Subject: cordless pool cleaning robot

Hello,

We sell pool goods under our own brand through garden and DIY stores. We want a cordless pool cleaning robot with a charging dock, made for us under contract. Our customers have family pools of up to 50 m² and 2 m deep, and are tired of hoses and of cables across the terrace. We expect to sell 20,000 a year.

It has to clean the floor, the walls and the waterline, run for two hours on a charge and be ready again within 12 hours. It should move at least 13 m³ of water an hour, keep back dirt over 0.2 mm, and hold 3 litres of leaves and sand. The owner must be able to empty it without tools.

It works in chlorinated water of 10 to 35 °C and stands in the sun between runs. The electrics must be IP68 at 2 m, and the battery must pass IEC 62133-2. The dock stands on wet paving, so nothing on it that can be touched may be live while the robot is off it. A child's finger (the 8.6 mm probe) must not reach whatever moves the water.

People lift it out by hand, often still full of water, so the handle must carry 230 N, and the water should run out by itself on the way up. Robot and dock together should weigh no more than 12 kg. With the robot standing on its dock, the pair must fit a carton of 520 × 480 × 340 mm inside.

It will sell at about €399, so we can pay €120 for the packed set with its charger. How and where you have the pieces made is up to you.

Regards,
Product management, pool range

**Design reasoning**

**Sinking, climbing and pushing**

A pool 10 m by 5 m and 2 m deep has 50 m² of floor and 60 m² of wall. A brush 290 mm wide at 13 m/min sweeps 3.8 m² a minute, so two hours cover everything about four times. The robot therefore needs no map, only an inertial sensor that tells it which way is up.

The wall is harder. Something has to press the tyres on it, and the water that I must move anyway can do that if it leaves through the top. I take a four-bladed propeller, 58 mm across with 55 mm of pitch, at 2,800 rpm. Without slip it would sweep 23 m³/h, and I count on 15. The outlet guard leaves about 1,700 mm² open, so the jet runs at 2.4 m/s and pushes with 4.2 kg/s × 2.4 = 10 N. With a friction of 0.5 the tyres hold 5 N. The flooded robot may weigh no more than that, and I aim at 2.5 N.

The dry box displaces about 4 litres and wants to float. Two stainless plates of 75 × 128 × 6, about 0.9 kg together, lie under it, and two foam floats sit high on its cover, so the robot sinks upright. Dead steel is a poor use of mass, but shrinking the box means fewer cells.

The mean draw is 62 W, of which the pump takes most (0.14 N m at 2,800 rpm is 41 W at the shaft). Two hours need 124 Wh. Fourteen 18650 cells of 3.2 Ah, seven in series and two in parallel, hold 25.2 V × 6.4 Ah = 161 Wh, and still 129 Wh when a fifth is lost. Cheaper cells of 2.6 Ah would hold 131 Wh when new, and fall short once a twentieth is lost. One string would last an hour and a quarter. A third would add seven cells and make the box 20 mm longer, which is another half litre of air to sink. I stay with two strings, though their reserve is thin once they have aged.

**One wet shaft per side**

It steers by skidding. The worst turn is on a shallow, rough step (friction 0.8) with the body full of water: 0.8 × 230 N × 108.5 / 413 = 48 N per side, or 4.6 N m at a 95 mm tyre. The brush adds about 0.9 N m. A motor in each wheel would mean four sealed shafts, so each side gets one 36 mm gear motor of 1.5 N m and 110 rpm, and gears in the water spread its turn. A direct drive would take all the torque through the sealed shaft. Instead a 20-tooth pinion runs in a 100-tooth ring inside the wheel, which gives 22 rpm and, with a fifth lost, 6 N m. Three 34-tooth gears carry the turn to a like pinion at the rear wheel.

The front ring also turns a 23-tooth gear on the brush, at 96 rpm. The tips then run 2.6 times as fast as the ground. The brush turns the same way as the wheel, so against a wall its front runs downward and helps the nose up. The tyres stand nearly 5 mm proud of the hard body at both ends, so only they and the soft brush touch the wall.

If a wheel jams at the current limit of 7.5 N m, a tooth takes 100 N over 7 mm of engaged face: about 30 MPa in acetal that yields at about 60, which is fine for a stall. No moulding in the water is nylon, because it swells. The pins are headed from 316 steel and pressed into the side plates, and ribs tie them to the axle towers so that the teeth stay in mesh.

The price decides the seals. Pump and drives use the same shaft, the same die-cast aluminium housing and the same set of bearing, two lip seals and outer bush. That is one mould for 60,000 castings a year. The seats are bored in one chucking so that the lips run true, and the aluminium carries the pump motor's heat to the water.

**Dirt in, water out**

A filter drawer underneath would make the owner turn over a heavy, dripping robot. So the basket stands in the rear bay and lifts out of the top, under a lid that opens 115° and stays up past centre. Water enters by a slot of 180 × 25 in the floor, rises through a chimney and pushes up a silicone flap, which falls shut when the pump stops. The cloth is 180 microns and is welded inside the frame, where the flow presses it on the bars.

The pump sucks on the whole body, so every seam is a leak past the filter. Gaskets all round would cost money and assembly time. I close the seams to 0.1 mm on lips and ledges instead, with 0.4 mm at the lid's split. I estimate that a tenth of the flow still passes them. The latch's hooks catch in two pockets with closed backs, as open windows would each let dirt in through 11.5 × 5.3 mm. The fenders let their air out to the pool, by a slot of 8 × 2.4 high in each flank; a vent of that size into the body would be another way past the filter.

Two flaps at the tail cover drains of 66 × 10 each. Suction shuts them, and the water opens them when the robot is lifted: about a litre a second at 100 mm of head.

**230 newtons, and two metres of water**

The grip is a glass-filled PP channel at the front of the handle pocket. It bears up against two cups of the front cover, so the thin top panels carry none of the lift. From there the load runs through the waist shell and four screws into bosses of the side plates that stand on gussets. The grip lies far forward, so if it is pulled straight up while the robot is held down level, the front pair takes nearly all of it, about 110 N a screw.

At 2 m the cover of the dry box, 256 × 144, takes 0.72 kN. It is 3 mm of PC-ABS V0 with 12 mm ribs, shut by 16 screws on a 3 mm silicone cord squeezed by a fifth. No cable leaves the box. Charge comes in through two stainless studs, and the knob works a reed switch through the cover by a magnet. Loops in the leads let the cover lift 70 mm so that the plugs can be pulled.

In the dock another reed switch feeds the spring contacts only while the robot's magnet lies close to it. The wheels drop into cradles of 96 mm radius, which centre the studs on the contacts and save height in the carton.

At 20,000 a year a €40,000 mould costs €1 a piece over two years, so the shells are moulded, mostly with 0.5 to 1° of draft, and 3° where mould halves shut on each other. What the sun sees on the robot is mostly ASA, with a polycarbonate lid. The dock is ABS V0: I put its flame rating first, and it will fade sooner.

The seal housings and the box are put together aside, and the box is tested for leaks before it goes into the chassis. Then come brushes, side plates and gears. Only then is the box screwed down, in wide holes, where the side plates have centred its noses. The top goes on as one unit, and the wheels finish it.

**Against the brief**

- Floor, walls and waterline: to be tested. Pockets of trapped air may keep it hanging at the surface when it is first put in: a quarter of a litre is enough, so the air's ways out have to be settled first.
- Two hours: 161 Wh against 124 with new cells, and 129 when a fifth is lost, so to be tested with new and aged cells, in cold water too. If aged cells fall short there, it takes cells of 3.5 Ah, which would still hold 141 Wh. The 3.2 Ah cells cost more than those of 2.6 Ah and need a charger of 0.8 A, which comes with the set.
- Ready within 12 hours: 6.4 Ah at 0.8 A is 8 hours plus the final phase; met in the shade. Lithium cells mustn't be charged above about 45 °C, so the protection module pauses the charge there by its thermistors; whether 12 hours are enough in full sun is to be tested. If not, the dock needs a sunshade or the set a stronger charger.
- 13 m³/h: 15 expected; to be tested.
- Dirt over 0.2 mm: met by the cloth, at 0.18, but missed for the tenth of the flow that goes round it, as the lid's split and the air vents beside the handle panel are wider than that. The split needs a soft lip along the lid's edge, but the hinge arms swing through the split, so the lip's run past them has to be worked out. The air under the lid and the top's panels must leave through holes into the outlet, which draw back filtered water. Its way there has to be worked out together with the lip, which shuts the split to air as well; whether it all gets out, and no dirt comes in, has to be tested.
- 3 litres: met, about 3.5.
- Emptied without tools: met, as latch, basket and the basket's clipped floor all work by hand.
- Chlorine and sun: to be tested, the dock first. Its ABS also turns brittle in the sun, so it needs a UV-stabilised V0 grade or paint.
- IP68 and IEC 62133-2: to be tested.
- Dead contacts: met by the circuit while its reed works. Stuck shut, it would leave them live, so the dock's board needs a second switch in series; a stuck reed is then to be tested.
- Finger probe: met, the widest gap at guard and inlets is 8.2 mm against 8.6.
- 230 N: to be tested through the whole chain.
- Draining: to be tested.
- 12 kg: the budget is 9.5 kg with the dock, and the full ballast may bring it near 11. That guess is too close to call it met: the pieces' masses have to be added up, and the pair is to be weighed.
- Carton: met at 468 × 429 × 303 in 520 × 480 × 340.
- €120: not costed; pieces, assembly, charger and packing have to be priced before release. The shared seal unit, one motor per side, the ungasketed seams and two strings of cells serve it.

The model that follows still has the open split and the vents beside the handle panel that draw in pool water. I won't release it until both are changed, as each lets past dirt that the brief wants kept back.

design.py (build123d, millimetres) builds the pieces and their assembly, and ends with product, the parts list, where each made piece names the folder of its shop programs. Its other words: bodies: what moves as one, the first standing still; joins: how the copies of a body hold; joints: a tree, each at 0 in the pose drawn; stops: copies that meet at the end of a range; couples: gears, screws, belts and cables; cables: drawn only; order: each copy with the way it comes from, and how far; show: about six seconds of the product at work; bends: pressed aside as the other moves; limbs: a latch, tab or flap that bends as part of its piece; yearly: how many are made in a year; spec: the ratings, loads, sizes and flows of such a product; drives: what moves each axis. Part 1 of 4:

FILE: design.py
"""Cordless pool cleaning robot on its charging dock.

x runs along the axles, y forward to the brush, z up. Heights count from the floor that the tyres stand on;
on the dock the whole robot stands RIDE higher. Round pieces are built about their own z.
"""
import math
from functools import cache
from itertools import accumulate

from build123d import *


# ---------------------------------------------------------------- moulding
WALL = 2.5
DRAFT = 1.0
PIN_DRAFT = 0.6
BORE_DRAFT = 0.5
SHUT_DRAFT = 3.0  # of edges along which the mould's halves shut on each other
CORNER, ROOT = 1.2, 0.6  # inside radii between walls, and at the roots of ribs
GAP = 0.3  # between mouldings that don't bear on each other
SEAM = 0.1  # between those that shut the body off from the pool, as the pump sucks on all of it
FAR = 600  # clear of every piece
UP, DOWN, RIGHT, LEFT, AHEAD, BACK = (0, 0, 1), (0, 0, -1), (1, 0, 0), (-1, 0, 0), (0, 1, 0), (0, -1, 0)
SIDES = (-1, 1)
# tapping screws by their size: boss, pilot hole, clearance hole
BOSS = {4.2: 9, 3.5: 7.6, 2.9: 6.4}
PILOT = {4.2: 3.3, 3.5: 2.8, 2.9: 2.3}
CLEAR = {4.2: 4.6, 3.5: 3.9, 2.9: 3.3}


def both(points):
    """The points on the right, and their twins on the left."""
    return [(side * x, *rest) for x, *rest in points for side in SIDES]


# ---------------------------------------------------------------- wheels
RIDE = 28
AXLE_Y, AXLE_Z = 108.5, 95
TYRE_R, TYRE_X, TREAD = 95, 188, 37
RIBS, RIB_ROOT_R, TYRE_BORE_R, TYRE_LIP_R = 60, 91.3, 87.2, 82.6
COVER_R, COVER_DISC_R, COVER_Z = 82.2, 71, 32
RELIEF_R, RELIEF_TIP_R, RELIEF_REACH, RELIEF_HIGH = 31, 22, 56, 1.5
RELIEF_GROOVE, RELIEF_RIBS, RELIEF_RIB_LONG = 1, (30, 37, 44), 30  # the line round it, and the radii and length of the arcs on it
BRUSH_ANGLE = 42.5  # below level, from the front axle; the covers' reliefs point the same way

# ---------------------------------------------------------------- skin
TOP_Z, TOP_Y, TOP_R = 274, 2, 255  # the top is an arch across the robot
RAISED_Z, RAISED_R = 274.8, 272  # and so is the raised field on it
SEAM_Z, SEAM_R = 205.5, 545  # the arched seam under front cover and lid
PANEL = 2.2  # wall of lid, front cover and the panels on them
CREASE, BELLY = 4.5, 1.5  # rounding where the flanks meet the top, and their fullness
# outlines in plan, from the nose round to the right side; the other quarters mirror them
SEAM_LINE = [(0, 189), (55, 188), (104, 185), (139, 178.5), (161, 166), (172, 143), (175, 100), (175.5, 52), (175.5, 0)]
CREASE_LINE = [(0, 173.5), (43, 172.5), (79, 168), (107, 158.5), (127, 143), (139, 121), (144.5, 89), (147, 47), (147, 0)]
RAISED_LINE = [(0, 152), (33, 150.5), (61, 144.5), (84, 133), (100, 117), (110, 98), (117, 72), (122, 38), (123.5, 0)]
WAIST_LINES = {85: [(0, 196.5), (56, 196.3), (106, 195.8), (144, 193.5), (169, 180), (178, 150), (180, 101), (180, 52), (180, 0)],
               120: [(0, 194.7), (56, 194.3), (106, 193.3), (143, 190), (167, 176.5), (177, 148), (179.3, 101), (179.3, 52), (179.3, 0)],
               150: [(0, 192.3), (55, 191.6), (105, 189.8), (141, 185), (164, 172), (175, 146), (178, 100), (178.3, 52), (178.3, 0)]}
BAY_LINE = [(0, 166), (48, 166), (90, 166), (120, 165.5), (138, 158.5), (145, 138), (145, 96), (145, 50), (145, 0)]  # opening in the waist shell
# the handle panel, from its nose round the right side to its tail
ISLAND_LINE = [(0, 86), (26, 86), (49, 85.5), (68, 82.5), (84, 75), (97, 64), (108, 47), (113.5, 28), (115, 8), (111, -13), (102, -29), (91, -40), (78, -46.5),
    (62, -50.5), (44, -52.3), (23, -53), (0, -53)]
ISLAND_GAP, ISLAND_LEDGE = 0.7, 3.5  # the panels round it lie on its ledge
SPLIT_Y, SPLIT_GAP = -5, 0.4  # between front cover and lid
LIP, LIP_HIGH = 1.6, 5  # stands on the waist shell, close inside front cover and lid
DRUM_R, DRUM_X, FENDER_X, FENDER_EDGE_R = 90, 149, 185, 6
NOSE_Z, SKIRT_Z, TAIL_Z = 139, 128, 91  # lower edge of the waist shell; under the fenders it falls outward by SHUT_DRAFT

# ---------------------------------------------------------------- waist shell, covers and lid
BEAD_Z, BEAD = 99, 0.9  # band along the tail edge
COVER_SCREWS = both([(161, 35), (161, 112), (70, 171)])
SEAT_UNDER, SEAT_OVER = 4.8, 2.2  # flat seats of those screws on the arched seam
WAIST_SCREWS = [(-AXLE_Y, 150), (AXLE_Y, 150)]  # behind the wheels
RIM, SHELF_W, RISER = 7, 10, 4  # rim round the panels, the shelf under them, slope of the raised field
PANEL_SCREWS, GRIP_SCREWS, PANEL_BOSS = both([(132.5, 50), (70, 150)]), both([(129.5, 98)]), 15
FRAME_Y, FRAME_DEEP = 74, 22  # ribs under the top panel, which carry the hinges
ISLAND_SCREWS, ISLAND_SKIRT = both([(112.5, 56), (95, 76)]), 14
INSERT_SCREWS = both([(131, -63), (70, -150)])
LID_RIBS, LID_STUBS, LID_RIB_DEEP, TAB_RIB_X = (5, 6), (3, 4, 7), 5, 50  # long and short ones, counted along the outline from the tail
TAB_TOP, TAB_TOP_Z, TAB_TIP, TAB_TIP_Z = 55, 172, 37, 130  # latch tab: half widths and heights
TAB, TAB_Y, TAB_LEAN, TAB_PULL, SILL = 1.5, -189.2, 6, 7.5, 1.8
RECESS_Z, RECESS_Y, RECESS_LEAN = 106, -181, 4.5  # finger recess under it
HOOK_X, HOOK_Z, HOOK_W, HOOK_HIGH, HOOK_BITE, HOOK_BACK = 30, 148, 10, 4.5, 2, 1.8  # the last: how far the backs of the hooks' windows stand into the body
HANDLE_W, HANDLE_Y, HANDLE_Z, HANDLE_EDGE = 130, 54.3, 221, 3  # the pocket at its floor; its rim and the outlet's are rounded
GRIP_Y, GRIP_WEB_Y, GRIP_Z, GRIP_WALL = 86.5, 107, 243, 3  # the bar that the fingers hook under
BADGE_Z, BADGE_D = 193, 21  # ring on the nose
GATE_LAND, GATE_PAD_Y, LID_GATE_X, LID_GATE_Y = 0.6, 193.6, 175.6, -100  # front cover, waist shell and lid have small flats where their gates are cut off
HINGE_X, HINGE_Y, HINGE_Z, HINGE_PIN = 124.5, 26, 261, 4
LID_OPEN = 115  # past centre, so that it stays up on a slope of 10 degrees
ARM, ARM_R, ARM_W, ARM_STOP = 4, 37.5, 11, 172  # thickness, swan neck's radius and width, angle of its spoke when open
ARM_SCREWS, ARM_SEAT_Z, ARM_FOOT = (-26, -48), 252, 3.5
ARM_RIB = [(HINGE_X - 3.2, ARM_SCREWS[0]), (HINGE_X - 3.2, -100), (108, -126), (78, -140)]  # runs round under the lid insert from arm to arm
KNOB_Y, KNOB_TILT, KNOB_D, KNOB_SINK, KNOB_TURN = 128, 28, 30, 2.5, 90
BUSH_R = 8.3
ROD_D, ROD_NECK, ROD_LONG, ROD_CRANK, ROD_BLADE, MAGNET_D, MAGNET_H = 12, 16, 115, 16, 7, 15, 5
STEM_D = 8
SWITCH_REED = (0, 66)  # lies across the robot: the knob's magnet stands square to it when off, and over its end when on

# ---------------------------------------------------------------- chassis
FLOOR_Z, TAIL_R, TUB_X = 16, 85, 150
HOOD_R, HOOD_FROM, HOOD_TO = 62, 170, 110  # the wall round the brush
NOSE_LINE = [(0, 192), (60, 191.6), (105, 190.2), (130, 188.3), (155, 181.5)]  # its rim, under the edge of the waist shell
INTAKE_W, INTAKE_L, INTAKE_Y, INTAKE_LIP_Z = 180, 25, -100, 11
SIDE_SCREWS, SIDE_BOSS_X = [(-165, 72), (-85, 31), (72, 34), (AXLE_Y, 124)], 164.5
FLAP_X, FLAP_W, FLAP_Y, FLAP_Z, FLAP_OPEN = 72, 107, -191.5, 80, 45
FLAP_TOP_Z, FLAP_TIP_Z, FLAP_R, FLAP_RIBS, FLAP_RIB_PITCH = 72, 40, 84.5, 6, 18
KNUCKLE_X, KNUCKLE_W, KNUCKLE_D, CHEEK = 44, 9, 13, 2.5
KNUCKLE_BORE, BRACKET_BORE = 4.4, 4.2  # on an M4 screw
NICHE_W, NICHE_Y, NICHE_END_Y = 113, -181, -166
ROOF_EDGE = [(10, -193.3), (115, -192.45), (133, -191.6)]  # follows the waist shell
SEAT_W, SEAT_Y, DRAIN_W, DRAIN_Y, DRAIN_L = 72.4, -185.5, 66, -177.5, 10  # between its brackets a flap's seat runs on up, past the hollows of its ribs
BRACKET_SCREW_Y, BRACKET_SEAT_Z = -171, 84
ROLLERS_X, ROLLER_Y, ROLLER_Z, ROLLER_D, ROLLER_W, TRUNNION = (-90, 0, 90), -143, 19, 19, 10, 5
KEEPER_Z, KEEPER_TOP, KEEPER_W, KEEPER_FRONT, KEEPER_SCREWS = 21.7, 31.8, 216, -116.5, both([(30, -133), (68, -133)])
SCRAPER_Y, SCRAPER_W, SCRAPER_Z = -122, 200, 3
BALLAST_X, BALLAST_Y, BALLAST_W, BALLAST_L, BALLAST = 102, 13, 75, 128, 6  # flooded, the robot sinks upright with about 2.5 N, which its jet holds on a wall
BALLAST_HOLE = 8.2
REED, DOCK_MAGNET, DOCK_MAGNET_D, DOCK_MAGNET_H = (0, 8), (12, 8), 20, 5  # the magnet lies aside, where its field runs along the dock's reed switch
CENTRE_SCREWS, CENTRE_SEAT_Z = (138, 166), 131

# ---------------------------------------------------------------- gearing
MODULE, BACKLASH, FACE = 1.5, 0.25, 8
RING_TEETH, PINION_TEETH, TRAIN_TEETH, BRUSH_TEETH = 100, 20, 34, 23
PINION_REACH = MODULE * (RING_TEETH - PINION_TEETH) / 2
DRIVE_Y = MODULE * TRAIN_TEETH
DRIVE_DIP = math.degrees(math.acos((AXLE_Y - DRIVE_Y) / PINION_REACH))
DRIVE_Z = AXLE_Z - PINION_REACH * math.sin(math.radians(DRIVE_DIP))
BRUSH_REACH = MODULE * (RING_TEETH - BRUSH_TEETH) / 2
BRUSH_Y, BRUSH_Z = AXLE_Y + BRUSH_REACH * math.cos(math.radians(BRUSH_ANGLE)), AXLE_Z - BRUSH_REACH * math.sin(math.radians(BRUSH_ANGLE))
PLATE_X, RIM_X, BRIDGE_Z = 151, 186, 37  # side plate
PLATE_EAR = [(177, 146), (171.7, 165), (159, 210)]  # its upper corners follow the waist shell
TRAIN_X, PINION_AT, GEAR_HUB, BRUSH_GEAR_X = 170, 18.5, 29, 188.5
AXLE_D, AXLE_HEAD_X, AXLE_BOSS_X, HUB_FROM, HUB_TO = 12, 164, 180.7, -6, 22
AXLE_RIBS = ((60, 84), (120, 84), (270, 88))  # angle and reach
PLATE_RIB, PLATE_RIB_X, PLATE_RIB_DRAFT, RIB_BITE = 1.8, TRAIN_X - 2.5, 0.5, 1.3  # a rib's end reaches into the wall that it meets
GUSSET_X, GUSSET_Z = 181, 131  # tip and foot of the gussets under the waist screws' bosses, by which the robot hangs when it is lifted
VENT_W, VENT_DEEP = 8, 2.4  # slot high in each flank of the waist shell, which lets the air out of the fender as the robot sinks
PIN_D, PIN_HEAD_X, PIN_BOSS_D, AXLE_TOWER_D = 8, 156, 14.4, 29
GUARD_X, GUARD_W, GUARD_SCREWS = 183, 58, (45, 112)
JOURNAL_D, HEX_AF, HEX_FROM, HEX_TO = 16, 12, 149, 133

# ---------------------------------------------------------------- brush
BRUSH_R, FINS, FIN_ROOT_R, FIN_SLITS = 57, 24, 39, ((35, 70, 105), (18, 53, 88, 123))
CORE_X, CORE_LONG, CORE_R, STUB_D, SLEEVE_STRETCH = 4.5, 141, 36.5, 10, 1.6
DOVETAIL_FROM, DOVETAIL_MOUTH, DOVETAIL_W, DOVETAIL_DEEP, SLEEVE_JOINT = 11, 4.6, 8.4, 4.5, 1.2

# ---------------------------------------------------------------- sealed unit
BOX_W, BOX_L, BOX_Y, BOX_R, BOX_WALL, BOX_DRAFT = 256, 144, 14, 8, 3, 0.75
BOX_Z, BOX_RIM_Z, FLANGE_OUT, FLANGE = FLOOR_Z + WALL + BALLAST, 132, 11, 4.4
CORD, GROOVE_W, GROOVE_DEEP, GROOVE_OUT = 3, 3.8, 2.4, 0.9
SCREW_OUT, WALL_RIBS, SIDE_WALL_SCREWS = 7, (-78, -26, 26, 78), (-24, 12)
# the cover's screws: the place on the wall's outside to which each boss is tied, and the angle at which it stands off
LID_TIES = [*(((x, BOX_Y + side * BOX_L / 2), side * 90) for x in WALL_RIBS for side in SIDES),
    *(((side * BOX_W / 2, y), 90 - side * 90) for y in SIDE_WALL_SCREWS for side in SIDES),
    *(((u * (BOX_W / 2 - 0.3 * BOX_R), BOX_Y + v * (BOX_L / 2 - 0.3 * BOX_R)), v * (90 - u * 45)) for u in SIDES for v in SIDES)]
BOX_SCREWS, BOX_HOLE = both([(BALLAST_X, -40), (BALLAST_X, 64)]), 5.1  # wide, so that the box goes where the side plates centre its two noses
CHARGE_STUDS, WATER_STUDS, STUD_AF, STUD_HEAD_H, STUD_SUNK = both([(45, 8)]), both([(16, 62)]), 12, 3.5, 1.5
STUD_NECK, STUD_GRIP, STUD_THREAD, STUD_LONG, STUD_CORD = 7.2, 4.5, 5, 14.5, 1.5
COVER_RIBS, COVER_RIB, COVER_FLANGE = (58, 95), 12, 4  # against 2 m of water
FLOAT_X, FLOAT_Y, FLOAT_Z = COVER_RIBS[1], -8, BOX_RIM_Z + BOX_WALL + COVER_RIB  # high and amidships, so that all four tyres bear under water
FLOAT_W, FLOAT_L, FLOAT_H, FLOAT_PEGS = 54, 90, 18, (-30, 30)
MOTOR_X, PUMP_Y, PUMP_Z = 117, -6, 172  # motor faces
MOTOR_D, MOTOR_PILOT, MOTOR_PCD, GEARBOX_LONG, CAN_LONG, ENCODER_LONG, PUMP_MOTOR_LONG = 36, 22, 28, 39.5, 57, 14, 60
MOTOR_PLATE, SPIGOT_D, PLATE_PCD, PORT_AT, PORT_R, PORT_PCD = 1.2, 54, 45, 21, 31.5, 70
PLATE_D, PLATE_BORE, PLATE_HOLE, PLATE_THREAD, SOCKET_BORE = 53.6, 22.1, 3.2, 8.5, 8.03
BEARING_AT, BEARING_SEAT, SEALS_AT, SEAL_SEAT, SEAL_W, BUSH_SEAT, NOSE_END = 23, 21.99, 33, 16, 5, 9.97, 51
NOSE_D, NOSE_LONG, NOSE_PLAY, CAST_DRAFT, CORE_DRAFT = 22, 13, 0.2, 1.4, 2.4  # the nose is the unit's pilot in the side plate; its coat takes half the play
SHAFT_D, SHAFT_FLAT, SOCKET_D, SOCKET_FROM, SOCKET_TO, SET_SCREW_AT = 8, 7, 16, 4.5, 22, 12
FLAT_FROM = TRAIN_X - MOTOR_X
SHAFT_END = FLAT_FROM + GEAR_HUB - 0.2
TOWER_R, TOWER_Z, DUCT_PCD, DUCT_SEAT_Z = 43, 183, 106, 147
IMPELLER_D, BLADES, BLADE_SPAN, BLADE_PITCH = 58, 4, 72, 55  # it moves 15 m3/h with 10 N of thrust, and comes out through the outlet
OUTLET_D, DUCT_TOP_Z, GUARD_D, GUARD_Z, GRILLE = 62, 265, 61, 259, 5
GUARD_RIM = GRILLE - 0.3  # clicks in with 0.25 of room under the duct's bead
DUCT_STEP_Z, SHROUD_Z, SHOULDER_Z, INLETS, FINGER_GAP = 186, 222, 253, 20, 8
OUTLET_SEAL_BORE, OUTLET_SEAL_D, OUTLET_SEAL, OUTLET_SQUEEZE = 68, 82, 5, 1.6
CELL_D, CELL_LONG, CELL_PITCH, SERIES, CELL_RING = 18.4, 65, 20.2, 7, 0.3
INSERT_D, INSERT_LONG, INSERT_HOLE = 6.5, 6, 5.9
PACK_Y, PACK_Z, PACK_EAR, HOLDER_LIP, HOLDER_DEEP, STRIP, STRIP_W = -29, 36, 79, 1.5, 10, 0.3, 5.6
BOARD_W, BOARD_L, BOARD_Y, BOARD_Z, BOARD_HOLES, PCB = 150, 56, 50, 122, both([(70, -23), (70, 23)]), 1.6

# ---------------------------------------------------------------- basket
BASKET_W, BASKET_FRONT, BASKET_BACK, BASKET_R, BASKET_WALL, BASKET_DRAFT = 276, -73, -162, 12, 2, 0.75
BASKET_Z, BASKET_TOP, ROOF_FROM, ROOF_TO, CHIN_Y, CHIN_Z = 35, 245, -84, 184, -140, 60
PANE_PITCH, BAR, FRONT_ROWS, SIDE_ROWS, BACK_ROWS = 61, 5, ((56, 143), (148, 236)), (54, 108, 163), ((80, 126), (131, 176))
CLIP_X, CLIP_W, MESH = 106, 22, 0.3
THROAT_Z, THROAT_PEGS, THROAT_PEG = 105, (-72, -24, 24, 72), 3.3

# ---------------------------------------------------------------- dock, from the table
DOCK_W, DOCK_L, DOCK_R, DOCK_DRAFT, DOCK_WALL, DOCK_EDGE = 468, 429, 7, 4, 2.8, 2.5
DOCK_END_Z, CUSP_Z, CRADLE_R, CRADLE_X = 72, 86, 96, 172
TAIL_RIM_Z, NOSE_RIM_Z, DOCK_DECK_Z = 61.5, 46, 24
NOTCH_W, NOTCH_Z = 21, 42
PEDESTAL_W, PEDESTAL_L, PEDESTAL_Y, PEDESTAL_Z = 130, 64, 4, 38
HORN_X, HORN_W, HORN_Y, HORN_Z = 120, 24, 92, 55  # they stand up behind the brush, and hold a robot that is set down back to front clear of the contacts
CONTACT, CONTACT_W, CONTACT_SCREW_Y, CONTACT_ANGLE, CONTACT_R = 0.4, 7, -15, 38, 2
DOCK_BOARD_W, DOCK_BOARD_L, DOCK_BOARD_Z, DOCK_BOARD_HOLES = 60, 36, 26, both([(25, 0)])
DOCK_COVER_Z, DOCK_COVER_SCREWS, JACK_Z = 3, both([(40, 43), (40, -35)]), 13


# ================================================================ features that many pieces share
def lean(length, draft=DRAFT):
    return length * math.tan(math.radians(draft))


def polar(radius, angle, centre=(0, 0)):
    return centre[0] + radius * math.cos(math.radians(angle)), centre[1] + radius * math.sin(math.radians(angle))


def post(at, d, length, way=UP, draft=PIN_DRAFT):
    """A round post or hole, d across where it starts, narrowing by the draft."""
    plane = Plane(at, z_dir=way)
    return Solid.make_cone(d / 2, d / 2 - lean(length, draft), length, plane) if draft else Solid.make_cylinder(d / 2, length, plane)


def hole(at, d, length, way=UP):
    return post(at, d, length, way, 0)


def pilot(at, size, depth, way=UP):
    """The hole for a tapping screw, from its mouth."""
    return post(at, PILOT[size] + 0.1, depth, way, BORE_DRAFT)


def block(at, width, length, height, radius=0.0, way=UP, draft=DRAFT):
    """A pad, rib or pocket with round corners, narrowing by the draft. Its width lies along x, or along y if it points along x."""
    with BuildPart() as part:
        with BuildSketch(Plane(at, x_dir=AHEAD if way[0] else RIGHT, z_dir=way)):
            RectangleRounded(width, length, radius) if radius else Rectangle(width, length)
        extrude(amount=height, taper=draft)
    return part.part


def prism(points, plane, start, end):
    """A polygon drawn on the plane and pushed along its normal."""
    with BuildPart() as part:
        with BuildSketch(plane.offset(start)):
            with BuildLine():
                Polyline(*points, close=True)
            make_face()
        extrude(amount=end - start, dir=plane.z_dir)
    return part.part


def turned(profile):
    """A section of (radius, height) points revolved about z; a third value rounds that corner."""
    with BuildPart() as part:
        with BuildSketch(Plane.XZ) as section:
            with BuildLine():
                Polyline(*(point[:2] for point in profile), close=True)
            make_face()
            for r, z, rounding in (point for point in profile if len(point) == 3):
                fillet(section.vertices().sort_by_distance((r, z, 0))[0], rounding)
        revolve(axis=Axis.Z)
    return part.part


def creases(body, hollow):
    """The edges at which two faces meet sharply: in an inside corner if hollow, else in an outside one."""
    sides = {}
    for face in body.faces():
        for edge in face.edges():
            sides.setdefault(edge, []).append(face.normal_at(edge @ 0.5))
    return ShapeList(edge for edge, (one, *other) in sides.items()
        if other and one.get_angle(other[0]) > 50 and (one.cross(other[0]).dot(edge % 0.5) < 0) == hollow)


def roots(body, longer):
    """The inside corners that are longer than this."""
    return [edge for edge in creases(body, True) if edge.length > longer]


def on_level(edges, level, axis=2):
    """Those edges that lie at this height, or at this x or y."""
    return [edge for edge in edges if all(abs(tuple(edge @ share)[axis] - level) < 0.01 for share in (0, 0.3, 1))]


def between(left, right, z, draft=DRAFT):
    """All that lies between two upright walls; they stand at left and right at height z, and close in upward by the draft."""
    low, high = lean(z + 50, draft), lean(350 - z, draft)
    return prism([(left - low, -50), (right + low, -50), (right - high, 350), (left + high, 350)], Plane.XZ, -FAR, FAR)


def below(z):
    return Solid.make_box(2 * FAR, 2 * FAR, FAR, Plane((-FAR, -FAR, z - FAR)))


# ================================================================ the skin that shells and covers are cut from
def top_height(y, top=TOP_Z, radius=TOP_R, centre=TOP_Y):
    return top - radius + math.sqrt(radius ** 2 - (y - centre) ** 2)


def raised_height(y):
    return top_height(y, RAISED_Z, RAISED_R)


def seam_height(y):
    return top_height(y, SEAM_Z, SEAM_R, 0)


def arch(top, radius, y=TOP_Y):
    """A cylinder across the robot with its crown at top."""
    return Solid.make_cylinder(radius, 520, Plane((-260, y, top - radius), x_dir=DOWN, z_dir=RIGHT))


def top_arch(inset=0.0):
    return arch(TOP_Z - inset, TOP_R - inset)


def raised_arch(inset=0.0):
    return arch(RAISED_Z - inset, RAISED_R - inset)


def seam_arch(inset=0.0):
    return arch(SEAM_Z - inset, SEAM_R - inset, 0)


def on_top(inset=0.0):
    return lambda y: top_height(y, TOP_Z - inset, TOP_R - inset)


def on_raised(inset=0.0):
    return lambda y: top_height(y, RAISED_Z - inset, RAISED_R - inset)


def on_seam(inset=0.0):
    return lambda y: seam_height(y) - inset


def ring(line, height, grow=0.0):
    """The points of a whole outline, moved outward by grow and lifted to a level or onto an arch."""
    half = line if line[-1][0] == 0 else line + [(x, -y) for x, y in line[-2::-1]]
    points = [Vector(*p) for p in half + [(-x, y) for x, y in half[-2:0:-1]]]
    ways = [((points[(k + 1) % len(points)] - p).normalized() + (p - points[k - 1]).normalized()).normalized() for k, p in enumerate(points)]
    moved = [(p.X - grow * way.Y, p.Y + grow * way.X) for p, way in zip(points, ways)]
    return [Vector(x, y, height(y) if callable(height) else height) for x, y in moved]


def mix(first, second, share):
    return [a + (b - a) * share for a, b in zip(first, second)]


def ring_wire(points):
    """One smooth curve through a ring, in four quarters."""
    paces = [math.dist(a, b) for a, b in zip(CREASE_LINE, CREASE_LINE[1:])]
    marks = list(accumulate((paces + paces[::-1]) * 2, initial=0))
    curve = Edge.make_spline(points, periodic=True, parameters=marks)
    ends = marks[::len(paces)]
    at = lambda k: points[k * len(paces) % len(points)]
    return Wire([curve.trim(at(k), at(k + 1)) if 0 < k < 3 else curve.trim(0.0, at(1)) if k == 0 else curve.trim(at(3), 1.0) for k in range(len(ends) - 1)])


def skinned(*bands):
    """A solid from bands of rings. Each band is lofted and runs on to the next; level end rings are capped, others are joined to each other."""
    level = lambda points: max(p.Z for p in points) - min(p.Z for p in points) < 1e-6
    wires = [[ring_wire(points) for points in band] for band in bands]
    capped = level(bands[0][0]) and level(bands[-1][-1])
    steps = [[a[-1], b[0]] for a, b, one, other in zip(wires, wires[1:] + wires[:1], bands, bands[1:] + bands[:1]) if one[-1] is not other[0]]
    lofts = [band for band in wires if len(band) > 1] + (steps[:-1] if capped else steps)
    faces = [face for band in lofts for face in Shell.make_loft(band, ruled=len(band) == 2).faces()]
    return Solid(Shell(faces + ([Face(wires[0][0]), Face(wires[-1][-1])] if capped else []))).fix()


def upright(line, grow=0.0, draft=0.0):
    """A column over an outline, grown by grow at the top of the robot and narrowing upward by the draft."""
    return skinned([ring(line, z, grow + lean(TOP_Z - z, draft)) for z in (180, 290)])


def flank(inset, top):
    """Three rings of the sloping side, from the seam up to the ring top."""
    foot = ring(SEAM_LINE, on_seam(-SEAM), -1.1 * inset)
    out = [(a - b).normalized() for a, b in zip(ring(SEAM_LINE, 0, 1), ring(SEAM_LINE, 0))]
    return [foot, [p + way * (BELLY * (t.Z - f.Z) / 60) for p, way, f, t in zip(mix(foot, top, 0.5), out, foot, top)], top]


def hull_line(radius, bottom):
    """Side outline over both drums: their two circles joined by an arch, run straight down with draft to bottom."""
    centre = SEAM_Z - SEAM_R
    meet = math.degrees(math.atan2(AXLE_Z - centre, AXLE_Y))
    low, mid, high = (polar(radius, angle, (AXLE_Y, AXLE_Z)) for angle in (2, 40, meet))
    foot, flip = (low[0] + lean(low[1] - bottom, 2), bottom), lambda p: (-p[0], p[1])
    with BuildSketch() as sketch:
        with BuildLine():
            Polyline(flip(low), flip(foot), foot, low)
            ThreePointArc(low, mid, high)
            ThreePointArc(high, (0, centre + math.hypot(AXLE_Y, AXLE_Z - centre) + radius), flip(high))
            ThreePointArc(flip(high), flip(mid), flip(low))
        make_face()
    return sketch.sketch


def waist_rings(inset=0.0):
    lower = [ring(line, z - inset, -inset) for z, line in WAIST_LINES.items()]
    return lower + [ring(SEAM_LINE, on_seam(inset), -inset)]


@cache
def waist(inset=0.0):
    """The body under the seam, with a fender over each pair of wheels; with inset, the room in it, which is open at the top."""
    with BuildPart() as fender:
        with BuildSketch(Plane.YZ.offset(DRUM_X - 10)):
            add(hull_line(DRUM_R - inset, TAIL_Z - 4 - inset))
        extrude(amount=60)
        add(between(DRUM_X + 0.4 * inset, FENDER_X - inset, TAIL_Z, PIN_DRAFT), mode=Mode.INTERSECT)
        fillet(fender.faces().sort_by(Axis.X)[-1].edges().sort_by(Axis.Z)[1:], FENDER_EDGE_R - inset)
    grow = 0 if inset == WALL else -4
    with BuildPart() as part:
        rings = waist_rings(inset)
        add(skinned(rings[:-1], rings[-2:], [ring(BAY_LINE, on_seam(inset), grow)], [ring(BAY_LINE, SEAM_Z + 5 + inset, grow)]))
        add([fender.part, fender.part.mirror(Plane.YZ)])
    return part.part


# ================================================================ shells and covers
def tab_line(grow, tip):
    """The latch tab's outline seen from behind, run on down to tip."""
    half = lambda z: TAB_TIP + (TAB_TOP - TAB_TIP) * (z - TAB_TIP_Z) / (TAB_TOP_Z - TAB_TIP_Z) + grow
    with BuildSketch() as sketch:
        with BuildLine():
            Polyline((-half(tip), tip), (half(tip), tip), (half(TAB_TOP_Z + 8), TAB_TOP_Z + 8), (-half(TAB_TOP_Z + 8), TAB_TOP_Z + 8), close=True)
        make_face()
        fillet(sketch.vertices().group_by(Axis.Y)[0], 5 + grow)
    return sketch.sketch


def recess_floor(z):
    return RECESS_Y - lean(TAB_TOP_Z - z, RECESS_LEAN)


def latch_recess(grow=0.0):
    with BuildPart() as part:
        with BuildSketch(Plane.XZ.offset(160)):
            add(tab_line(1 + grow, RECESS_Z - grow))
        extrude(amount=60)
        add(prism([(recess_floor(90) + grow, 90), (recess_floor(190) + grow, 190), (-230, 190), (-230, 90)], Plane.YZ, -80, 80), mode=Mode.INTERSECT)
    return part.part


def latch_windows():
    return [block((x, -230, HOOK_Z - HOOK_HIGH / 2), HOOK_W + 1.5, HOOK_HIGH + 0.8, 230 + recess_floor(HOOK_Z) + WALL, way=AHEAD, draft=0)
        for x in (-HOOK_X, HOOK_X)]


def latch_backs():
    """They shut the hooks' windows off from the body, and run on up to the shell's top so that the mould's core draws out downward."""
    foot, deep = HOOK_Z - HOOK_HIGH - 3, WALL + HOOK_BACK
    with BuildPart() as backs:
        add([between(x - HOOK_W / 2 - 3, x + HOOK_W / 2 + 3, HOOK_Z, -PIN_DRAFT) for x in (-HOOK_X, HOOK_X)])
        add(prism([(recess_floor(z) + depth, z) for z, depth in ((foot, 1), (foot, deep), (190, deep), (190, 1))], Plane.YZ, -FAR, FAR), mode=Mode.INTERSECT)
        add(seam_arch(WALL / 2), mode=Mode.INTERSECT)
    return backs.part


def up_wall(foot, belly, high):
    """The points of the sloping wall that lie so high over the seam."""
    return [f + (b - f) * ((high - SEAM) / (b.Z - seam_height(b.Y) - SEAM)) for f, b in zip(foot, belly)]


def seam_lip():
    """It centres front cover and lid, and turns their seam into a labyrinth."""
    foot, belly, top = inner_flank(1.15)
    crest, inward = up_wall(foot, belly, LIP_HIGH), [(a - b).normalized() for a, b in zip(ring(SEAM_LINE, 0, -1), ring(SEAM_LINE, 0))]
    inside = lambda by, high: [Vector(q.X, q.Y, seam_height(q.Y) + high) for q in (p + way * by for p, way in zip(crest, inward))]
    return skinned([up_wall(foot, belly, -0.8)], [crest], [inside(LIP, LIP_HIGH)], [inside(LIP + 0.2, -0.8)])


def falling(line):
    """A side outline that runs from the chassis' right wall outward, and falls as the seam between fender and side plate does."""
    with BuildPart() as part:
        with BuildSketch(Plane.YZ.offset(TUB_X)):
            with BuildLine():
                Polyline(*line, close=True)
            make_face()
        extrude(amount=110, dir=(1, 0, -lean(1, SHUT_DRAFT)))
    return part.part


def under_waist():
    """All that lies under the waist shell's lower edge."""
    line = [(-260, TAIL_Z), (-168, TAIL_Z), (-160, SKIRT_Z), (120, SKIRT_Z), (135, NOSE_Z), (260, NOSE_Z), (260, 0), (-260, 0)]
    with BuildPart() as part:
        add([prism(line, Plane.YZ, -TUB_X, TUB_X), falling(line), falling(line).mirror(Plane.YZ)])
    return part.part


def skirt_x(z):
    return FENDER_X - lean(z - TAIL_Z, PIN_DRAFT)


def make_waist_shell():
    with BuildPart() as room:
        add(waist(WALL))
        add(latch_recess(WALL), mode=Mode.SUBTRACT)
    with BuildPart() as bead:
        add(skinned([ring(WAIST_LINES[85], TAIL_Z - 3, BEAD), ring(WAIST_LINES[85], BEAD_Z, BEAD - 0.4)]))
        add(block((0, -190, TAIL_Z - 2), 2 * DRUM_X + 2, 30, BEAD_Z - TAIL_Z + 3), mode=Mode.INTERSECT)
    with BuildPart() as lip:
        add(seam_lip())
        add(block((0, RECESS_Y, TAB_TOP_Z - 5), 2 * TAB_TOP + 5, 30, 20, draft=-DRAFT), mode=Mode.SUBTRACT)
    with BuildPart() as shell:
        add([waist(), bead.part])
        add([latch_recess(), under_waist()], mode=Mode.SUBTRACT)
        add(room.part, mode=Mode.SUBTRACT)
        fillet(roots(shell, 250), CORNER)
        add(latch_backs())
        # the fenders' vents, out to the pool; they lie between fender and shelf, clear of the rounding there and of the joint in the flank's skin
        add(block((-200, VENT_W, SEAM_Z - WALL - CORNER - 0.4 - VENT_DEEP / 2), VENT_W, VENT_DEEP, 400, 1, RIGHT, 0), mode=Mode.SUBTRACT)
        add(lip.part)
        add(block((0, GATE_PAD_Y, NOSE_Z + 1.5), 14, 3, 2, way=BACK, draft=0))
        add([post((x, y, seam_height(y) - 1.2), 12, SEAT_OVER + 1.2) for x, y in COVER_SCREWS])
        add([post((x, y, seam_height(y) - 1.2), 12, SEAT_UNDER - 1.2, DOWN) for x, y in COVER_SCREWS])
        add([hole((x, y, 160), CLEAR[4.2], 60) for x, y in COVER_SCREWS] + [hole((-200, y, z), CLEAR[4.2], 400, RIGHT)
            for y, z in WAIST_SCREWS] + latch_windows(), mode=Mode.SUBTRACT)
    return shell.part


def half_of_top(side):
    """All ahead of (1) or behind (-1) the split between front cover and lid; above the hinge it is an arc about it, so that the lid swings clear."""
    radius, hinge = HINGE_Y - SPLIT_Y - side * SPLIT_GAP / 2, (HINGE_Y, HINGE_Z)
    low, middle, high = (polar(radius, angle, hinge) for angle in (180, 165, 150))
    with BuildPart() as part:
        with BuildSketch(Plane.YZ):
            with BuildLine():
                ThreePointArc(low, middle, high)
                Polyline(high, (side * 260, high[1]), (side * 260, 100), (low[0] - lean(HINGE_Z - 100), 100), low)
            make_face()
        extrude(amount=260, both=True)
    return part.part


SHELF = PANEL + SEAM  # depth of the recess in which top panel and lid insert lie


def inner_flank(share=1.0):
    """The inside of the sloping wall; with a share under 1, a face within the wall."""
    depth = share * (SHELF + PANEL) if share == 1 else SHELF + PANEL / 2
    return flank(share * PANEL, ring(CREASE_LINE, on_top(depth), 0.45 * depth - 1.1 * share * PANEL))


@cache
def hood():
    """The sloping wall all round the top, with its rounded crease and the shelf that carries the panels."""
    foot, belly, edge = flank(0, ring(CREASE_LINE, on_top()))
    low = [top + (middle - top).normalized() * CREASE for middle, top in zip(belly, edge)]
    high = ring(CREASE_LINE, on_top(), -CREASE)
    crease = [low, mix(mix(low, high, 0.5), edge, 0.5), high]
    shelf = [ring(CREASE_LINE, on_top(depth), -inset)
        for inset, depth in ((RIM - GAP, 0), (RIM - GAP + 0.05, SHELF), (RIM + SHELF_W, SHELF), (RIM + SHELF_W - 0.05, SHELF + PANEL))]
    return skinned([foot, belly, low], crease, *([points] for points in shelf), inner_flank()[::-1])


@cache
def in_hood():
    """All inside the middle of the sloping wall and its shelf."""
    foot, belly, top = inner_flank(0.5)
    foot = mix(foot, belly, -0.06)
    with BuildPart() as part:
        add(skinned([[Vector(p.X, p.Y, 150) for p in foot]], [foot, belly, top], [[Vector(p.X, p.Y, 290) for p in top]]))
        add(top_arch(SHELF + 0.7 * PANEL), mode=Mode.INTERSECT)
    return part.part


def deck(inset=0.0):
    """All under the top and its raised field."""
    with BuildPart() as part:
        add(skinned(*([ring(RAISED_LINE, height, grow - inset / 2)]
        for height, grow in ((170, RISER), (on_top(inset + 1), RISER), (on_raised(inset - 1), -1), (290, -1)))))
        add(raised_arch(inset), mode=Mode.INTERSECT)
        add(top_arch(inset))
    return part.part


def panel_seat(y):
    return top_height(y) - PANEL_BOSS


def screw_cups(screws):
    """Sunk into the shelf; the panels' bosses stand in them."""
    with BuildPart() as cups:
        add([post((x, y, panel_seat(y) - PANEL), 13, 25, draft=-DRAFT) for x, y in screws])
        add(top_arch(SHELF + 0.6), mode=Mode.INTERSECT)
    return cups.part


def cup_holes(screws):
    return [void for x, y in screws for void in (post((x, y, panel_seat(y)), 8.6, 25, draft=-DRAFT), hole((x, y, panel_seat(y) - 5), CLEAR[3.5], 6))]


def tubes(seats, size, up_to):
    """Screw bosses that stand on their seats and run up into a wall."""
    with BuildPart() as part:
        add([post(seat, BOSS[size] - 0.4, 60, draft=-PIN_DRAFT) for seat in seats])
        add([post(seat, PILOT[size], 60, draft=BORE_DRAFT) for seat in seats], mode=Mode.SUBTRACT)
        add(up_to, mode=Mode.INTERSECT)
    return part.part


def badge_ring():
    foot, top = (SEAM_LINE[0][1], seam_height(SEAM_LINE[0][1])), (CREASE_LINE[0][1], top_height(CREASE_LINE[0][1]))
    slope = (foot[0] - top[0]) / (top[1] - foot[1])
    with BuildPart() as badge:
        with BuildSketch(Plane((0, foot[0] - slope * (BADGE_Z - foot[1]) + 0.2, BADGE_Z), x_dir=RIGHT, z_dir=(0, 1, slope))):
            Circle(BADGE_D / 2 + 0.6)
            Circle(BADGE_D / 2 - 0.6, mode=Mode.SUBTRACT)
        extrude(amount=3, dir=AHEAD)
    return badge.part


def cup_gussets():
    """They lead the loads of grip and hinges from the side cups into the flanks, and from the front cups into the bosses ahead of them."""
    flanks, (nose_x, nose_y) = PANEL_SCREWS[:2] + GRIP_SCREWS, PANEL_SCREWS[-1]
    heel = (nose_y + 5, panel_seat(nose_y) - PANEL + GAP)
    with BuildPart() as gussets:
        add([block((side * nose_x, nose_y + 11.5, heel[1] - 15), 1.5, 13, 30, draft=-0.5) for side in SIDES])
        add(prism([(nose_y, heel[1]), heel, polar(25, -45, heel), (nose_y, heel[1] - 25)], Plane.YZ, -FAR, FAR), mode=Mode.SUBTRACT)
        add([block((x + math.copysign(22, x), y + 3.5 * side, panel_seat(y) - PANEL + GAP), 36, 1.5, 20, draft=-0.5) for x, y in flanks for side in SIDES])
        add(in_hood(), mode=Mode.INTERSECT)
    return gussets.part


def make_front_cover():
    with BuildPart() as cover:
        add(hood())
        add(half_of_top(1), mode=Mode.INTERSECT)
        add([block((x, 14, 240), 17, 48, 50, 3, draft=-DRAFT) for x in (-HINGE_X, HINGE_X)], mode=Mode.SUBTRACT)  # room for the hinges
        add([screw_cups(PANEL_SCREWS + GRIP_SCREWS), cup_gussets(), tubes([(x, y, seam_height(y) + SEAT_OVER) for x, y in COVER_SCREWS], 4.2, in_hood())])
        add(cup_holes(PANEL_SCREWS + GRIP_SCREWS) + [badge_ring()], mode=Mode.SUBTRACT)
        add(block((0, SEAM_LINE[0][1] - GATE_LAND, SEAM_Z - 30), 200, 20, 5, way=AHEAD, draft=0), mode=Mode.SUBTRACT)
    return cover.part


KNOB_AXIS = (0, math.sin(math.radians(KNOB_TILT)), math.cos(math.radians(KNOB_TILT)))
KNOB = Plane((0, KNOB_Y, raised_height(KNOB_Y)), x_dir=RIGHT, z_dir=KNOB_AXIS)
STOP_RIB_Y = SPLIT_Y + 4
STOP_RIB_Z = HINGE_Z + lean(HINGE_Y - STOP_RIB_Y + 1.2, 180 - ARM_STOP) + ARM_W / 2 / math.cos(math.radians(180 - ARM_STOP))
HINGE_LUG = ARM / 2 + GAP + CHEEK / 2


def island_seat(y):
    return top_height(y) - ISLAND_SKIRT + 4


def panel_blank(side):
    """Top panel (1) or lid insert (-1), without what stands under it."""
    with BuildPart() as panel:
        add(upright(CREASE_LINE, -RIM - 0.2))
        add(half_of_top(side), mode=Mode.INTERSECT)
        add(deck(), mode=Mode.INTERSECT)
        add(deck(PANEL), mode=Mode.SUBTRACT)
        add(upright(ISLAND_LINE, ISLAND_GAP), mode=Mode.SUBTRACT)
    return panel.part


def make_top_panel():
    within = deck(PANEL / 2)
    with BuildPart() as under:
        foot, cheek = top_height(FRAME_Y) - FRAME_DEEP - 3, HINGE_X - HINGE_LUG
        add([block((x, (FRAME_Y + STOP_RIB_Y) / 2, foot), 1.3, FRAME_Y - STOP_RIB_Y, 50, draft=-0.5) for x in (-cheek, cheek)])
        add(top_arch(FRAME_DEEP), mode=Mode.SUBTRACT)
        add([block((x, HINGE_Y, HINGE_Z - 6), CHEEK - 0.2, 13, 22, draft=-0.5) for x, in both([(HINGE_X - HINGE_LUG,), (HINGE_X + HINGE_LUG,)])])
        add([block((x, STOP_RIB_Y, STOP_RIB_Z), 8, 2.4, 8, draft=-DRAFT) for x in (-HINGE_X, HINGE_X)])
        add(KNOB * turned([(0, -KNOB_SINK - PANEL), (16.8, -KNOB_SINK - PANEL), (21, 1), (0, 1)]))
        add(within, mode=Mode.INTERSECT)
    with BuildPart() as panel:
        add([panel_blank(1), under.part])
        add([tubes([(x, y, panel_seat(y)) for x, y in PANEL_SCREWS + GRIP_SCREWS], 3.5, within),
            tubes([(x, y, island_seat(y)) for x, y in ISLAND_SCREWS], 2.9, within)])
        add([hole((x - 7, HINGE_Y, HINGE_Z), HINGE_PIN - 0.05, 14, RIGHT) for x in (-HINGE_X, HINGE_X)], mode=Mode.SUBTRACT)
        eye = [(BUSH_R + 0.8, -KNOB_SINK - PANEL - 0.1), (BUSH_R + 0.1, -KNOB_SINK - PANEL / 2), (BUSH_R + 0.8, -KNOB_SINK)]
        add(KNOB * turned([(0, eye[0][1]), *eye, (KNOB_D / 2 + 0.3, -KNOB_SINK), (KNOB_D / 2 + 3.3, 2), (0, 2)]), mode=Mode.SUBTRACT)
    return panel.part


def make_knob_bush():
    """Welded into the top panel from below; the ends of its notch are the knob's stops"""
    bore, flange = ROD_D / 2 + 0.1, -KNOB_SINK - PANEL
    with BuildPart() as bush:
        add(turned([(bore + lean(ROD_NECK - KNOB_SINK, BORE_DRAFT), -ROD_NECK), (BUSH_R, -ROD_NECK), (BUSH_R + 0.1, flange - 2), (BUSH_R + 4, flange - 2),
        (BUSH_R + 4, flange), (BUSH_R, flange), (BUSH_R - 0.05, -KNOB_SINK), (bore, -KNOB_SINK)]))
        add(prism([(0, 0), polar(14, -KNOB_TURN - 15), polar(14, -45), polar(14, 15)], Plane.XY, -ROD_NECK - 1, -ROD_NECK + 3), mode=Mode.SUBTRACT)
    return bush.part


def handle_pocket(grow=0.0):
    """Run on ahead of the grip, whose web is its front wall."""
    with BuildPart() as pocket:
        add(block((0, HANDLE_Y + 35, HANDLE_Z - grow), HANDLE_W + 2 * grow, 70 + 2 * grow, 60, 7 + grow, draft=-3))
        fillet(pocket.faces().sort_by(Axis.Z)[0].edges(), 5 + grow)
    return pocket.part


def grip_room():
    """What the handle panel leaves free for the grip."""
    rear, web = GRIP_Y - SEAM, GRIP_WEB_Y - SEAM
    return prism([(rear - lean(40), GRIP_Z + 40), (rear, GRIP_Z - SEAM), (web - CORNER, GRIP_Z - SEAM), (web, GRIP_Z - SEAM - CORNER),
        (web + lean(40, PIN_DRAFT), GRIP_Z - 40), (160, GRIP_Z - 40), (160, GRIP_Z + 40)], Plane.YZ, -130, 130)


GRIP_X, GRIP_SEAT = GRIP_SCREWS[1][0], panel_seat(GRIP_SCREWS[1][1]) - PANEL
GRIP_HAND, GRIP_FRONT = HANDLE_W / 2 + 8, GRIP_WEB_Y + GRIP_WALL
GRIP_BELLY = both([(GRIP_HAND, GRIP_Z), (GRIP_X - 15, GRIP_SEAT - GRIP_WALL), (GRIP_X + 10, GRIP_SEAT - GRIP_WALL)])


def over(points):
    """All over a line across the robot."""
    line = sorted(points)
    return prism([*line, (line[-1][0], 290), (line[0][0], 290)], Plane.XZ, -FAR, FAR)


def grip_channel(wall):
    with BuildPart() as channel:
        add(block((0, (GRIP_Y + GRIP_FRONT) / 2, GRIP_Z - 20), 2 * GRIP_X + 30, GRIP_FRONT - GRIP_Y - 2 * wall - 0.6, 50, draft=-DRAFT))
        add(over([(x, z + wall) for x, z in GRIP_BELLY]), mode=Mode.INTERSECT)
    return channel.part


def grip_ends():
    """Where its walls are cut down, under the front cover's shelf."""
    return [block((x + math.copysign(12, x), y, GRIP_SEAT + 4.5), 40, 40, 30, draft=-SHUT_DRAFT) for x, y in GRIP_SCREWS]


def grip_span():
    return between(-GRIP_X - 6.5, GRIP_X + 6.5, GRIP_SEAT, SHUT_DRAFT)


def make_grip():
    """Bears up against two cups of the front cover, so that the panels carry nothing"""
    with BuildPart() as web:
        add(block((0, GRIP_WEB_Y + GRIP_WALL / 2, GRIP_Z), 2 * GRIP_X, GRIP_WALL, 30, way=DOWN, draft=PIN_DRAFT))
        add(over(both([(GRIP_HAND, HANDLE_Z - PANEL), (GRIP_X - 15, GRIP_SEAT - GRIP_WALL + 1)])), mode=Mode.INTERSECT)
    with BuildPart() as grip:
        for x, z in sorted(GRIP_BELLY):
            with BuildSketch(Plane.YZ.offset(x)) as section:
                Polygon(*[(wall + way * lean(level - GRIP_Z), level) for wall, way, level in
                    ((GRIP_Y, -1, z), (GRIP_FRONT, 1, z), (GRIP_FRONT, 1, TOP_Z), (GRIP_Y, -1, TOP_Z))], align=None)
                fillet(section.vertices().group_by(Axis.Y)[0].sort_by(Axis.X)[0], 4)  # under the fingers
        loft(ruled=True)
        add(grip_span(), mode=Mode.INTERSECT)
        add(web.part)
        add(deck(SHELF), mode=Mode.INTERSECT)
        add([grip_channel(GRIP_WALL), *grip_ends()], mode=Mode.SUBTRACT)
        fillet([edge for edge in roots(grip, 40) if edge.center().Z > GRIP_Z - 4 or edge.center().Y < GRIP_WEB_Y - 1], CORNER)
        add([hole((x, y, GRIP_SEAT), CLEAR[3.5], 5, DOWN) for x, y in GRIP_SCREWS], mode=Mode.SUBTRACT)
    return grip.part


COLLAR_Z, SKIRT_D = DUCT_TOP_Z + 1.5, (OUTLET_SEAL_BORE + OUTLET_SEAL_D) / 2 - PANEL

OUTLET_SKIRT_Z = SHOULDER_Z + OUTLET_SEAL - OUTLET_SQUEEZE


def outlet_walls():
    """The collar that shows, and round it the skirt that presses on the duct's foam ring."""
    with BuildPart() as walls:
        add(post((0, PUMP_Y, OUTLET_SKIRT_Z), SKIRT_D + 2 * PANEL - 0.4, 25, draft=-BORE_DRAFT))
        add(post((0, PUMP_Y, OUTLET_SKIRT_Z), SKIRT_D + 0.4, 25, draft=BORE_DRAFT), mode=Mode.SUBTRACT)
        add(post((0, PUMP_Y, COLLAR_Z), OUTLET_D + 2 * PANEL, 15, draft=-DRAFT))
    return walls.part


def island(inset=0.0):
    """The handle panel as a solid with its ledge, or with inset the room under it."""
    with BuildPart() as ledge:
        add(upright(ISLAND_LINE, ISLAND_LEDGE - inset, DRAFT))
        add(raised_arch(SHELF + inset), mode=Mode.INTERSECT)
    with BuildPart() as part:
        add(upright(ISLAND_LINE, -inset, DRAFT))
        add(raised_arch(inset), mode=Mode.INTERSECT)
        add(ledge.part)
    return part.part


def island_vents():
    """Slots through the ledge at its crown, which let the air under the panel out into the seam as the robot sinks"""
    edge = max(x for x, y in ISLAND_LINE)
    with BuildPart() as vents:
        add([block((side * edge, TOP_Y, RAISED_Z), VENT_W, VENT_W, 3 * PANEL, way=DOWN, draft=-SHUT_DRAFT) for side in SIDES])
        add(upright(ISLAND_LINE, ISLAND_GAP + GAP, SHUT_DRAFT), mode=Mode.INTERSECT)
        add(raised_arch(PANEL), mode=Mode.INTERSECT)
    return vents.solids()


def make_handle_panel():
    openings = [handle_pocket(), post((0, PUMP_Y, COLLAR_Z - 1), OUTLET_D - 0.4, 15, draft=-2)]
    with BuildPart() as top:
        add(raised_arch())
        add(openings, mode=Mode.SUBTRACT)
        fillet([edge for edge in top.edges() if edge.bounding_box().min.Z > HANDLE_Z + 20 and abs(edge.center().X) < HANDLE_W
            and abs(edge.center().Z - raised_height(edge.center().Y)) < 0.1], HANDLE_EDGE)
    with BuildPart() as trough:
        add(handle_pocket(PANEL))
        add(raised_arch(SHELF), mode=Mode.INTERSECT)
    with BuildPart() as room:
        add(island(PANEL))
        add([handle_pocket(PANEL), outlet_walls()], mode=Mode.SUBTRACT)
    with BuildPart() as walls:
        add(outlet_walls())
        add(raised_arch(PANEL / 2), mode=Mode.INTERSECT)
    with BuildPart() as panel:
        add(island())
        add(top_arch(ISLAND_SKIRT), mode=Mode.SUBTRACT)
        add([trough.part, walls.part, *(post((x - math.copysign(1.5, x), y - 1.5, island_seat(y)), 14, PANEL, DOWN, 0) for x, y in ISLAND_SCREWS)])
        add([room.part, grip_room()], mode=Mode.SUBTRACT)
        add(top.part, mode=Mode.INTERSECT)
        fillet([edge for edge in roots(panel, 100) if edge.bounding_box().max.X < HANDLE_W / 2 and edge.bounding_box().min.X > -HANDLE_W / 2], ROOT)
        add([hole((x, y, island_seat(y) - 4), CLEAR[2.9], 4.5) for x, y in ISLAND_SCREWS], mode=Mode.SUBTRACT)
        add(island_vents(), mode=Mode.SUBTRACT)
    return panel.part


def tab_face(z):
    return TAB_Y - lean(TAB_TOP_Z - z, TAB_LEAN)


def latch_tab():
    tip, root = recess_floor(HOOK_Z) + HOOK_BITE, tab_face(HOOK_Z) + TAB / 2
    with BuildPart() as tab:
        section = [(TAB_TIP_Z - 1, 0), (TAB_TOP_Z, 0), (TAB_TOP_Z + 4, 2.5), (TAB_TOP_Z + 4, 3.5), (TAB_TOP_Z - 3, TAB), (TAB_TIP_Z - 1, TAB)]
        add(prism([(tab_face(z) + thick, z) for z, thick in section], Plane.YZ, -80, 80))
        with BuildSketch(Plane.XZ.offset(160)):
            add(tab_line(0, TAB_TIP_Z))
        extrude(amount=60, mode=Mode.INTERSECT)
        hook = [(root, HOOK_Z + 0.15), (tip, HOOK_Z), (tip, HOOK_Z - 0.8), (tip - HOOK_BITE - 0.6, HOOK_Z - HOOK_HIGH + 0.2), (root, HOOK_Z - HOOK_HIGH)]
        add([prism(hook, Plane.YZ, x - HOOK_W / 2, x + HOOK_W / 2) for x in (-HOOK_X, HOOK_X)])
    return tab.part


def lid_ribs():
    """Up the inside of the wall, at points of its outline; the long ones start over the waist shell's lip, and two stand on the sill."""
    (foot, belly, top), ribs = inner_flank(0.5), []
    tail, over_lip, on_sill = len(foot) // 2, up_wall(foot, belly, LIP_HIGH + 2.5), up_wall(foot, belly, 4.2)
    lines = [[points[tail + side * k] for points in rings] for counts, rings in ((LID_RIBS, (over_lip, belly, top)), (LID_STUBS, (belly, top)))
        for k in counts for side in SIDES]
    lines += [[Vector(side * TAB_RIB_X, points[tail + 1].Y, points[tail + 1].Z) for points in (on_sill, belly, top)] for side in SIDES]
    for line in lines:
        inward = Vector(line[-1].X - line[0].X, line[-1].Y - line[0].Y).normalized()
        across = inward.cross(Vector(UP))
        corners = [(0, -0.9), (0, 0.9), (LID_RIB_DEEP, 0.6), (LID_RIB_DEEP, -0.6)]
        shelf = inward + Vector(0, 0, top_height(line[-1].Y + inward.Y) - top_height(line[-1].Y))
        stations = [*((p, inward) for p in line[:-1]), (line[-1], shelf)]
        ribs.append(Solid.make_loft([Wire.make_polygon([p + way * u + across * v for u, v in corners]) for p, way in stations], ruled=True))
    return ribs


SILL_Y = RECESS_Y + 2
SILL_Z = seam_height(SILL_Y) + SEAM


def lid_sill():
    """Roofs the finger recess, so that the pump doesn't draw through it."""
    with BuildPart() as sill:
        add(block((0, SILL_Y - 12, SILL_Z + SILL / 2 + 0.15), 2 * TAB_TOP + 3.8, SILL + 0.3, 12, way=AHEAD, draft=PIN_DRAFT))
        add(in_hood(), mode=Mode.INTERSECT)
    return sill.part


LID_GATE_Z = seam_height(LID_GATE_Y + 4) + 1.1


def make_lid():
    with BuildPart() as pads:
        add([block((side * (LID_GATE_X - 1.4), LID_GATE_Y, LID_GATE_Z - 3), 2.8, 9, 4, draft=PIN_DRAFT) for side in SIDES])
        add(seam_arch(-SEAM - 0.1), mode=Mode.SUBTRACT)
    with BuildPart() as lid:
        add(hood())
        add(half_of_top(-1), mode=Mode.INTERSECT)
        add([screw_cups(INSERT_SCREWS), latch_tab(), lid_sill(), pads.part, *lid_ribs()])
        add(cup_holes(INSERT_SCREWS), mode=Mode.SUBTRACT)
    return lid.part


ARM_SEATS = [(x, y, ARM_SEAT_Z) for x in (-HINGE_X, HINGE_X) for y in ARM_SCREWS]


def make_lid_insert():
    with BuildPart() as ribs:
        with BuildSketch(Plane.XY.offset(210)):
            Polygon(*ARM_RIB[::-1], *((-x, y) for x, y in ARM_RIB), align=None)
            offset(amount=0.6, kind=Kind.INTERSECTION)
        extrude(amount=65, taper=-0.5)
        with BuildSketch(Plane.XY.offset(210)):
            Polygon(*ARM_RIB[:0:-1], (ARM_RIB[0][0], 0), (-ARM_RIB[0][0], 0), *((-x, y) for x, y in ARM_RIB[1:]), align=None)
            offset(amount=-0.5, kind=Kind.INTERSECTION)
        extrude(amount=65, taper=0.5, mode=Mode.SUBTRACT)
        knee = (ARM_SCREWS[-1] - 6, ARM_SEAT_Z + 0.5)  # deepest at the arms, and sloping from there over the basket
        edge = [(0, knee[1]), knee, polar(120, 192, knee), (-180, 200), (0, 200)]
        add(top_arch(12) & prism(edge, Plane.YZ, -FAR, FAR), mode=Mode.SUBTRACT)
        add([block((x, BASKET_FRONT - 7, BASKET_TOP + 0.5), 1.3, 10, 25, draft=-0.5) for x in (-PANE_PITCH, PANE_PITCH)])  # keep the basket on its seat
        add(deck(PANEL / 2), mode=Mode.INTERSECT)
    with BuildPart() as insert:
        add([panel_blank(-1), ribs.part])
        add(tubes([(x, y, panel_seat(y)) for x, y in INSERT_SCREWS] + ARM_SEATS, 3.5, deck(PANEL / 2)))
    return insert.part


def arm_hollows():
    floor, front, back = ARM_SEAT_Z - HINGE_Z - ARM_FOOT, -ARM_R - 3, ARM_SCREWS[-1] - HINGE_Y - 10
    return [block((0, (front + back) / 2, floor), 7.6, front - back, 60, 2, DOWN, -PIN_DRAFT),
        *(hole((0, y - HINGE_Y, floor), CLEAR[3.5], ARM_FOOT) for y in ARM_SCREWS)]


def make_hinge_arm():
    """About its pivot, in the robot's directions."""
    spoke, seat, end = ARM_STOP + LID_OPEN, ARM_SEAT_Z - HINGE_Z, ARM_SCREWS[-1] - HINGE_Y - 5
    start = 180 + math.degrees(math.asin((ARM_W / 2 - seat) / ARM_R))
    with BuildPart() as arm:
        with BuildSketch(Plane.YZ):
            with BuildLine() as neck:
                CenterArc((0, 0), ARM_R, start, spoke - start)
            SlotArc(neck.line.edge(), ARM_W)
            SlotCenterPoint(polar(ARM_R / 2, spoke), (0, 0), ARM_W - 0.01)
            Circle(ARM_W / 2 + 0.3)
            Circle(HINGE_PIN / 2 + 0.12, mode=Mode.SUBTRACT)
        extrude(amount=ARM / 2, both=True)
        with BuildSketch(Plane.YZ):  # the foot is a channel, with the screws' heads in it
            with Locations(((end - ARM_R) / 2, seat - ARM_W / 2)):
                Rectangle(-end - ARM_R, ARM_W)
        extrude(amount=6, both=True, taper=PIN_DRAFT)
        add(arm_hollows(), mode=Mode.SUBTRACT)
    return arm.part


def flatted(d, flat):
    """A round section with one flat toward +x."""
    with BuildSketch() as sketch:
        Circle(d / 2)
        with Locations((flat, 0)):
            Rectangle(d, d, mode=Mode.SUBTRACT)
    return sketch.sketch


def make_knob():
    floor = -KNOB_SINK + 0.1
    with BuildPart() as knob:
        add(turned([(0, floor), (KNOB_D / 2, floor), (KNOB_D / 2 - 0.1, 0), (KNOB_D / 2 - 1, 0.7), (0, 0.9)]))
        with BuildSketch():
            SlotOverall(KNOB_D - 5, 4.4, rotation=KNOB_TURN)
        extrude(amount=4, taper=5)
        fillet(knob.faces().sort_by(Axis.Z)[-1].edges(), 1.2)
        with BuildSketch(Plane.XY.offset(floor)):
            add(flatted(STEM_D, STEM_D - 1))
        extrude(amount=-10, taper=BORE_DRAFT)
        add(post((-0.4, 0, floor - 10), STEM_D / 2, 10), mode=Mode.SUBTRACT)
    return knob.part
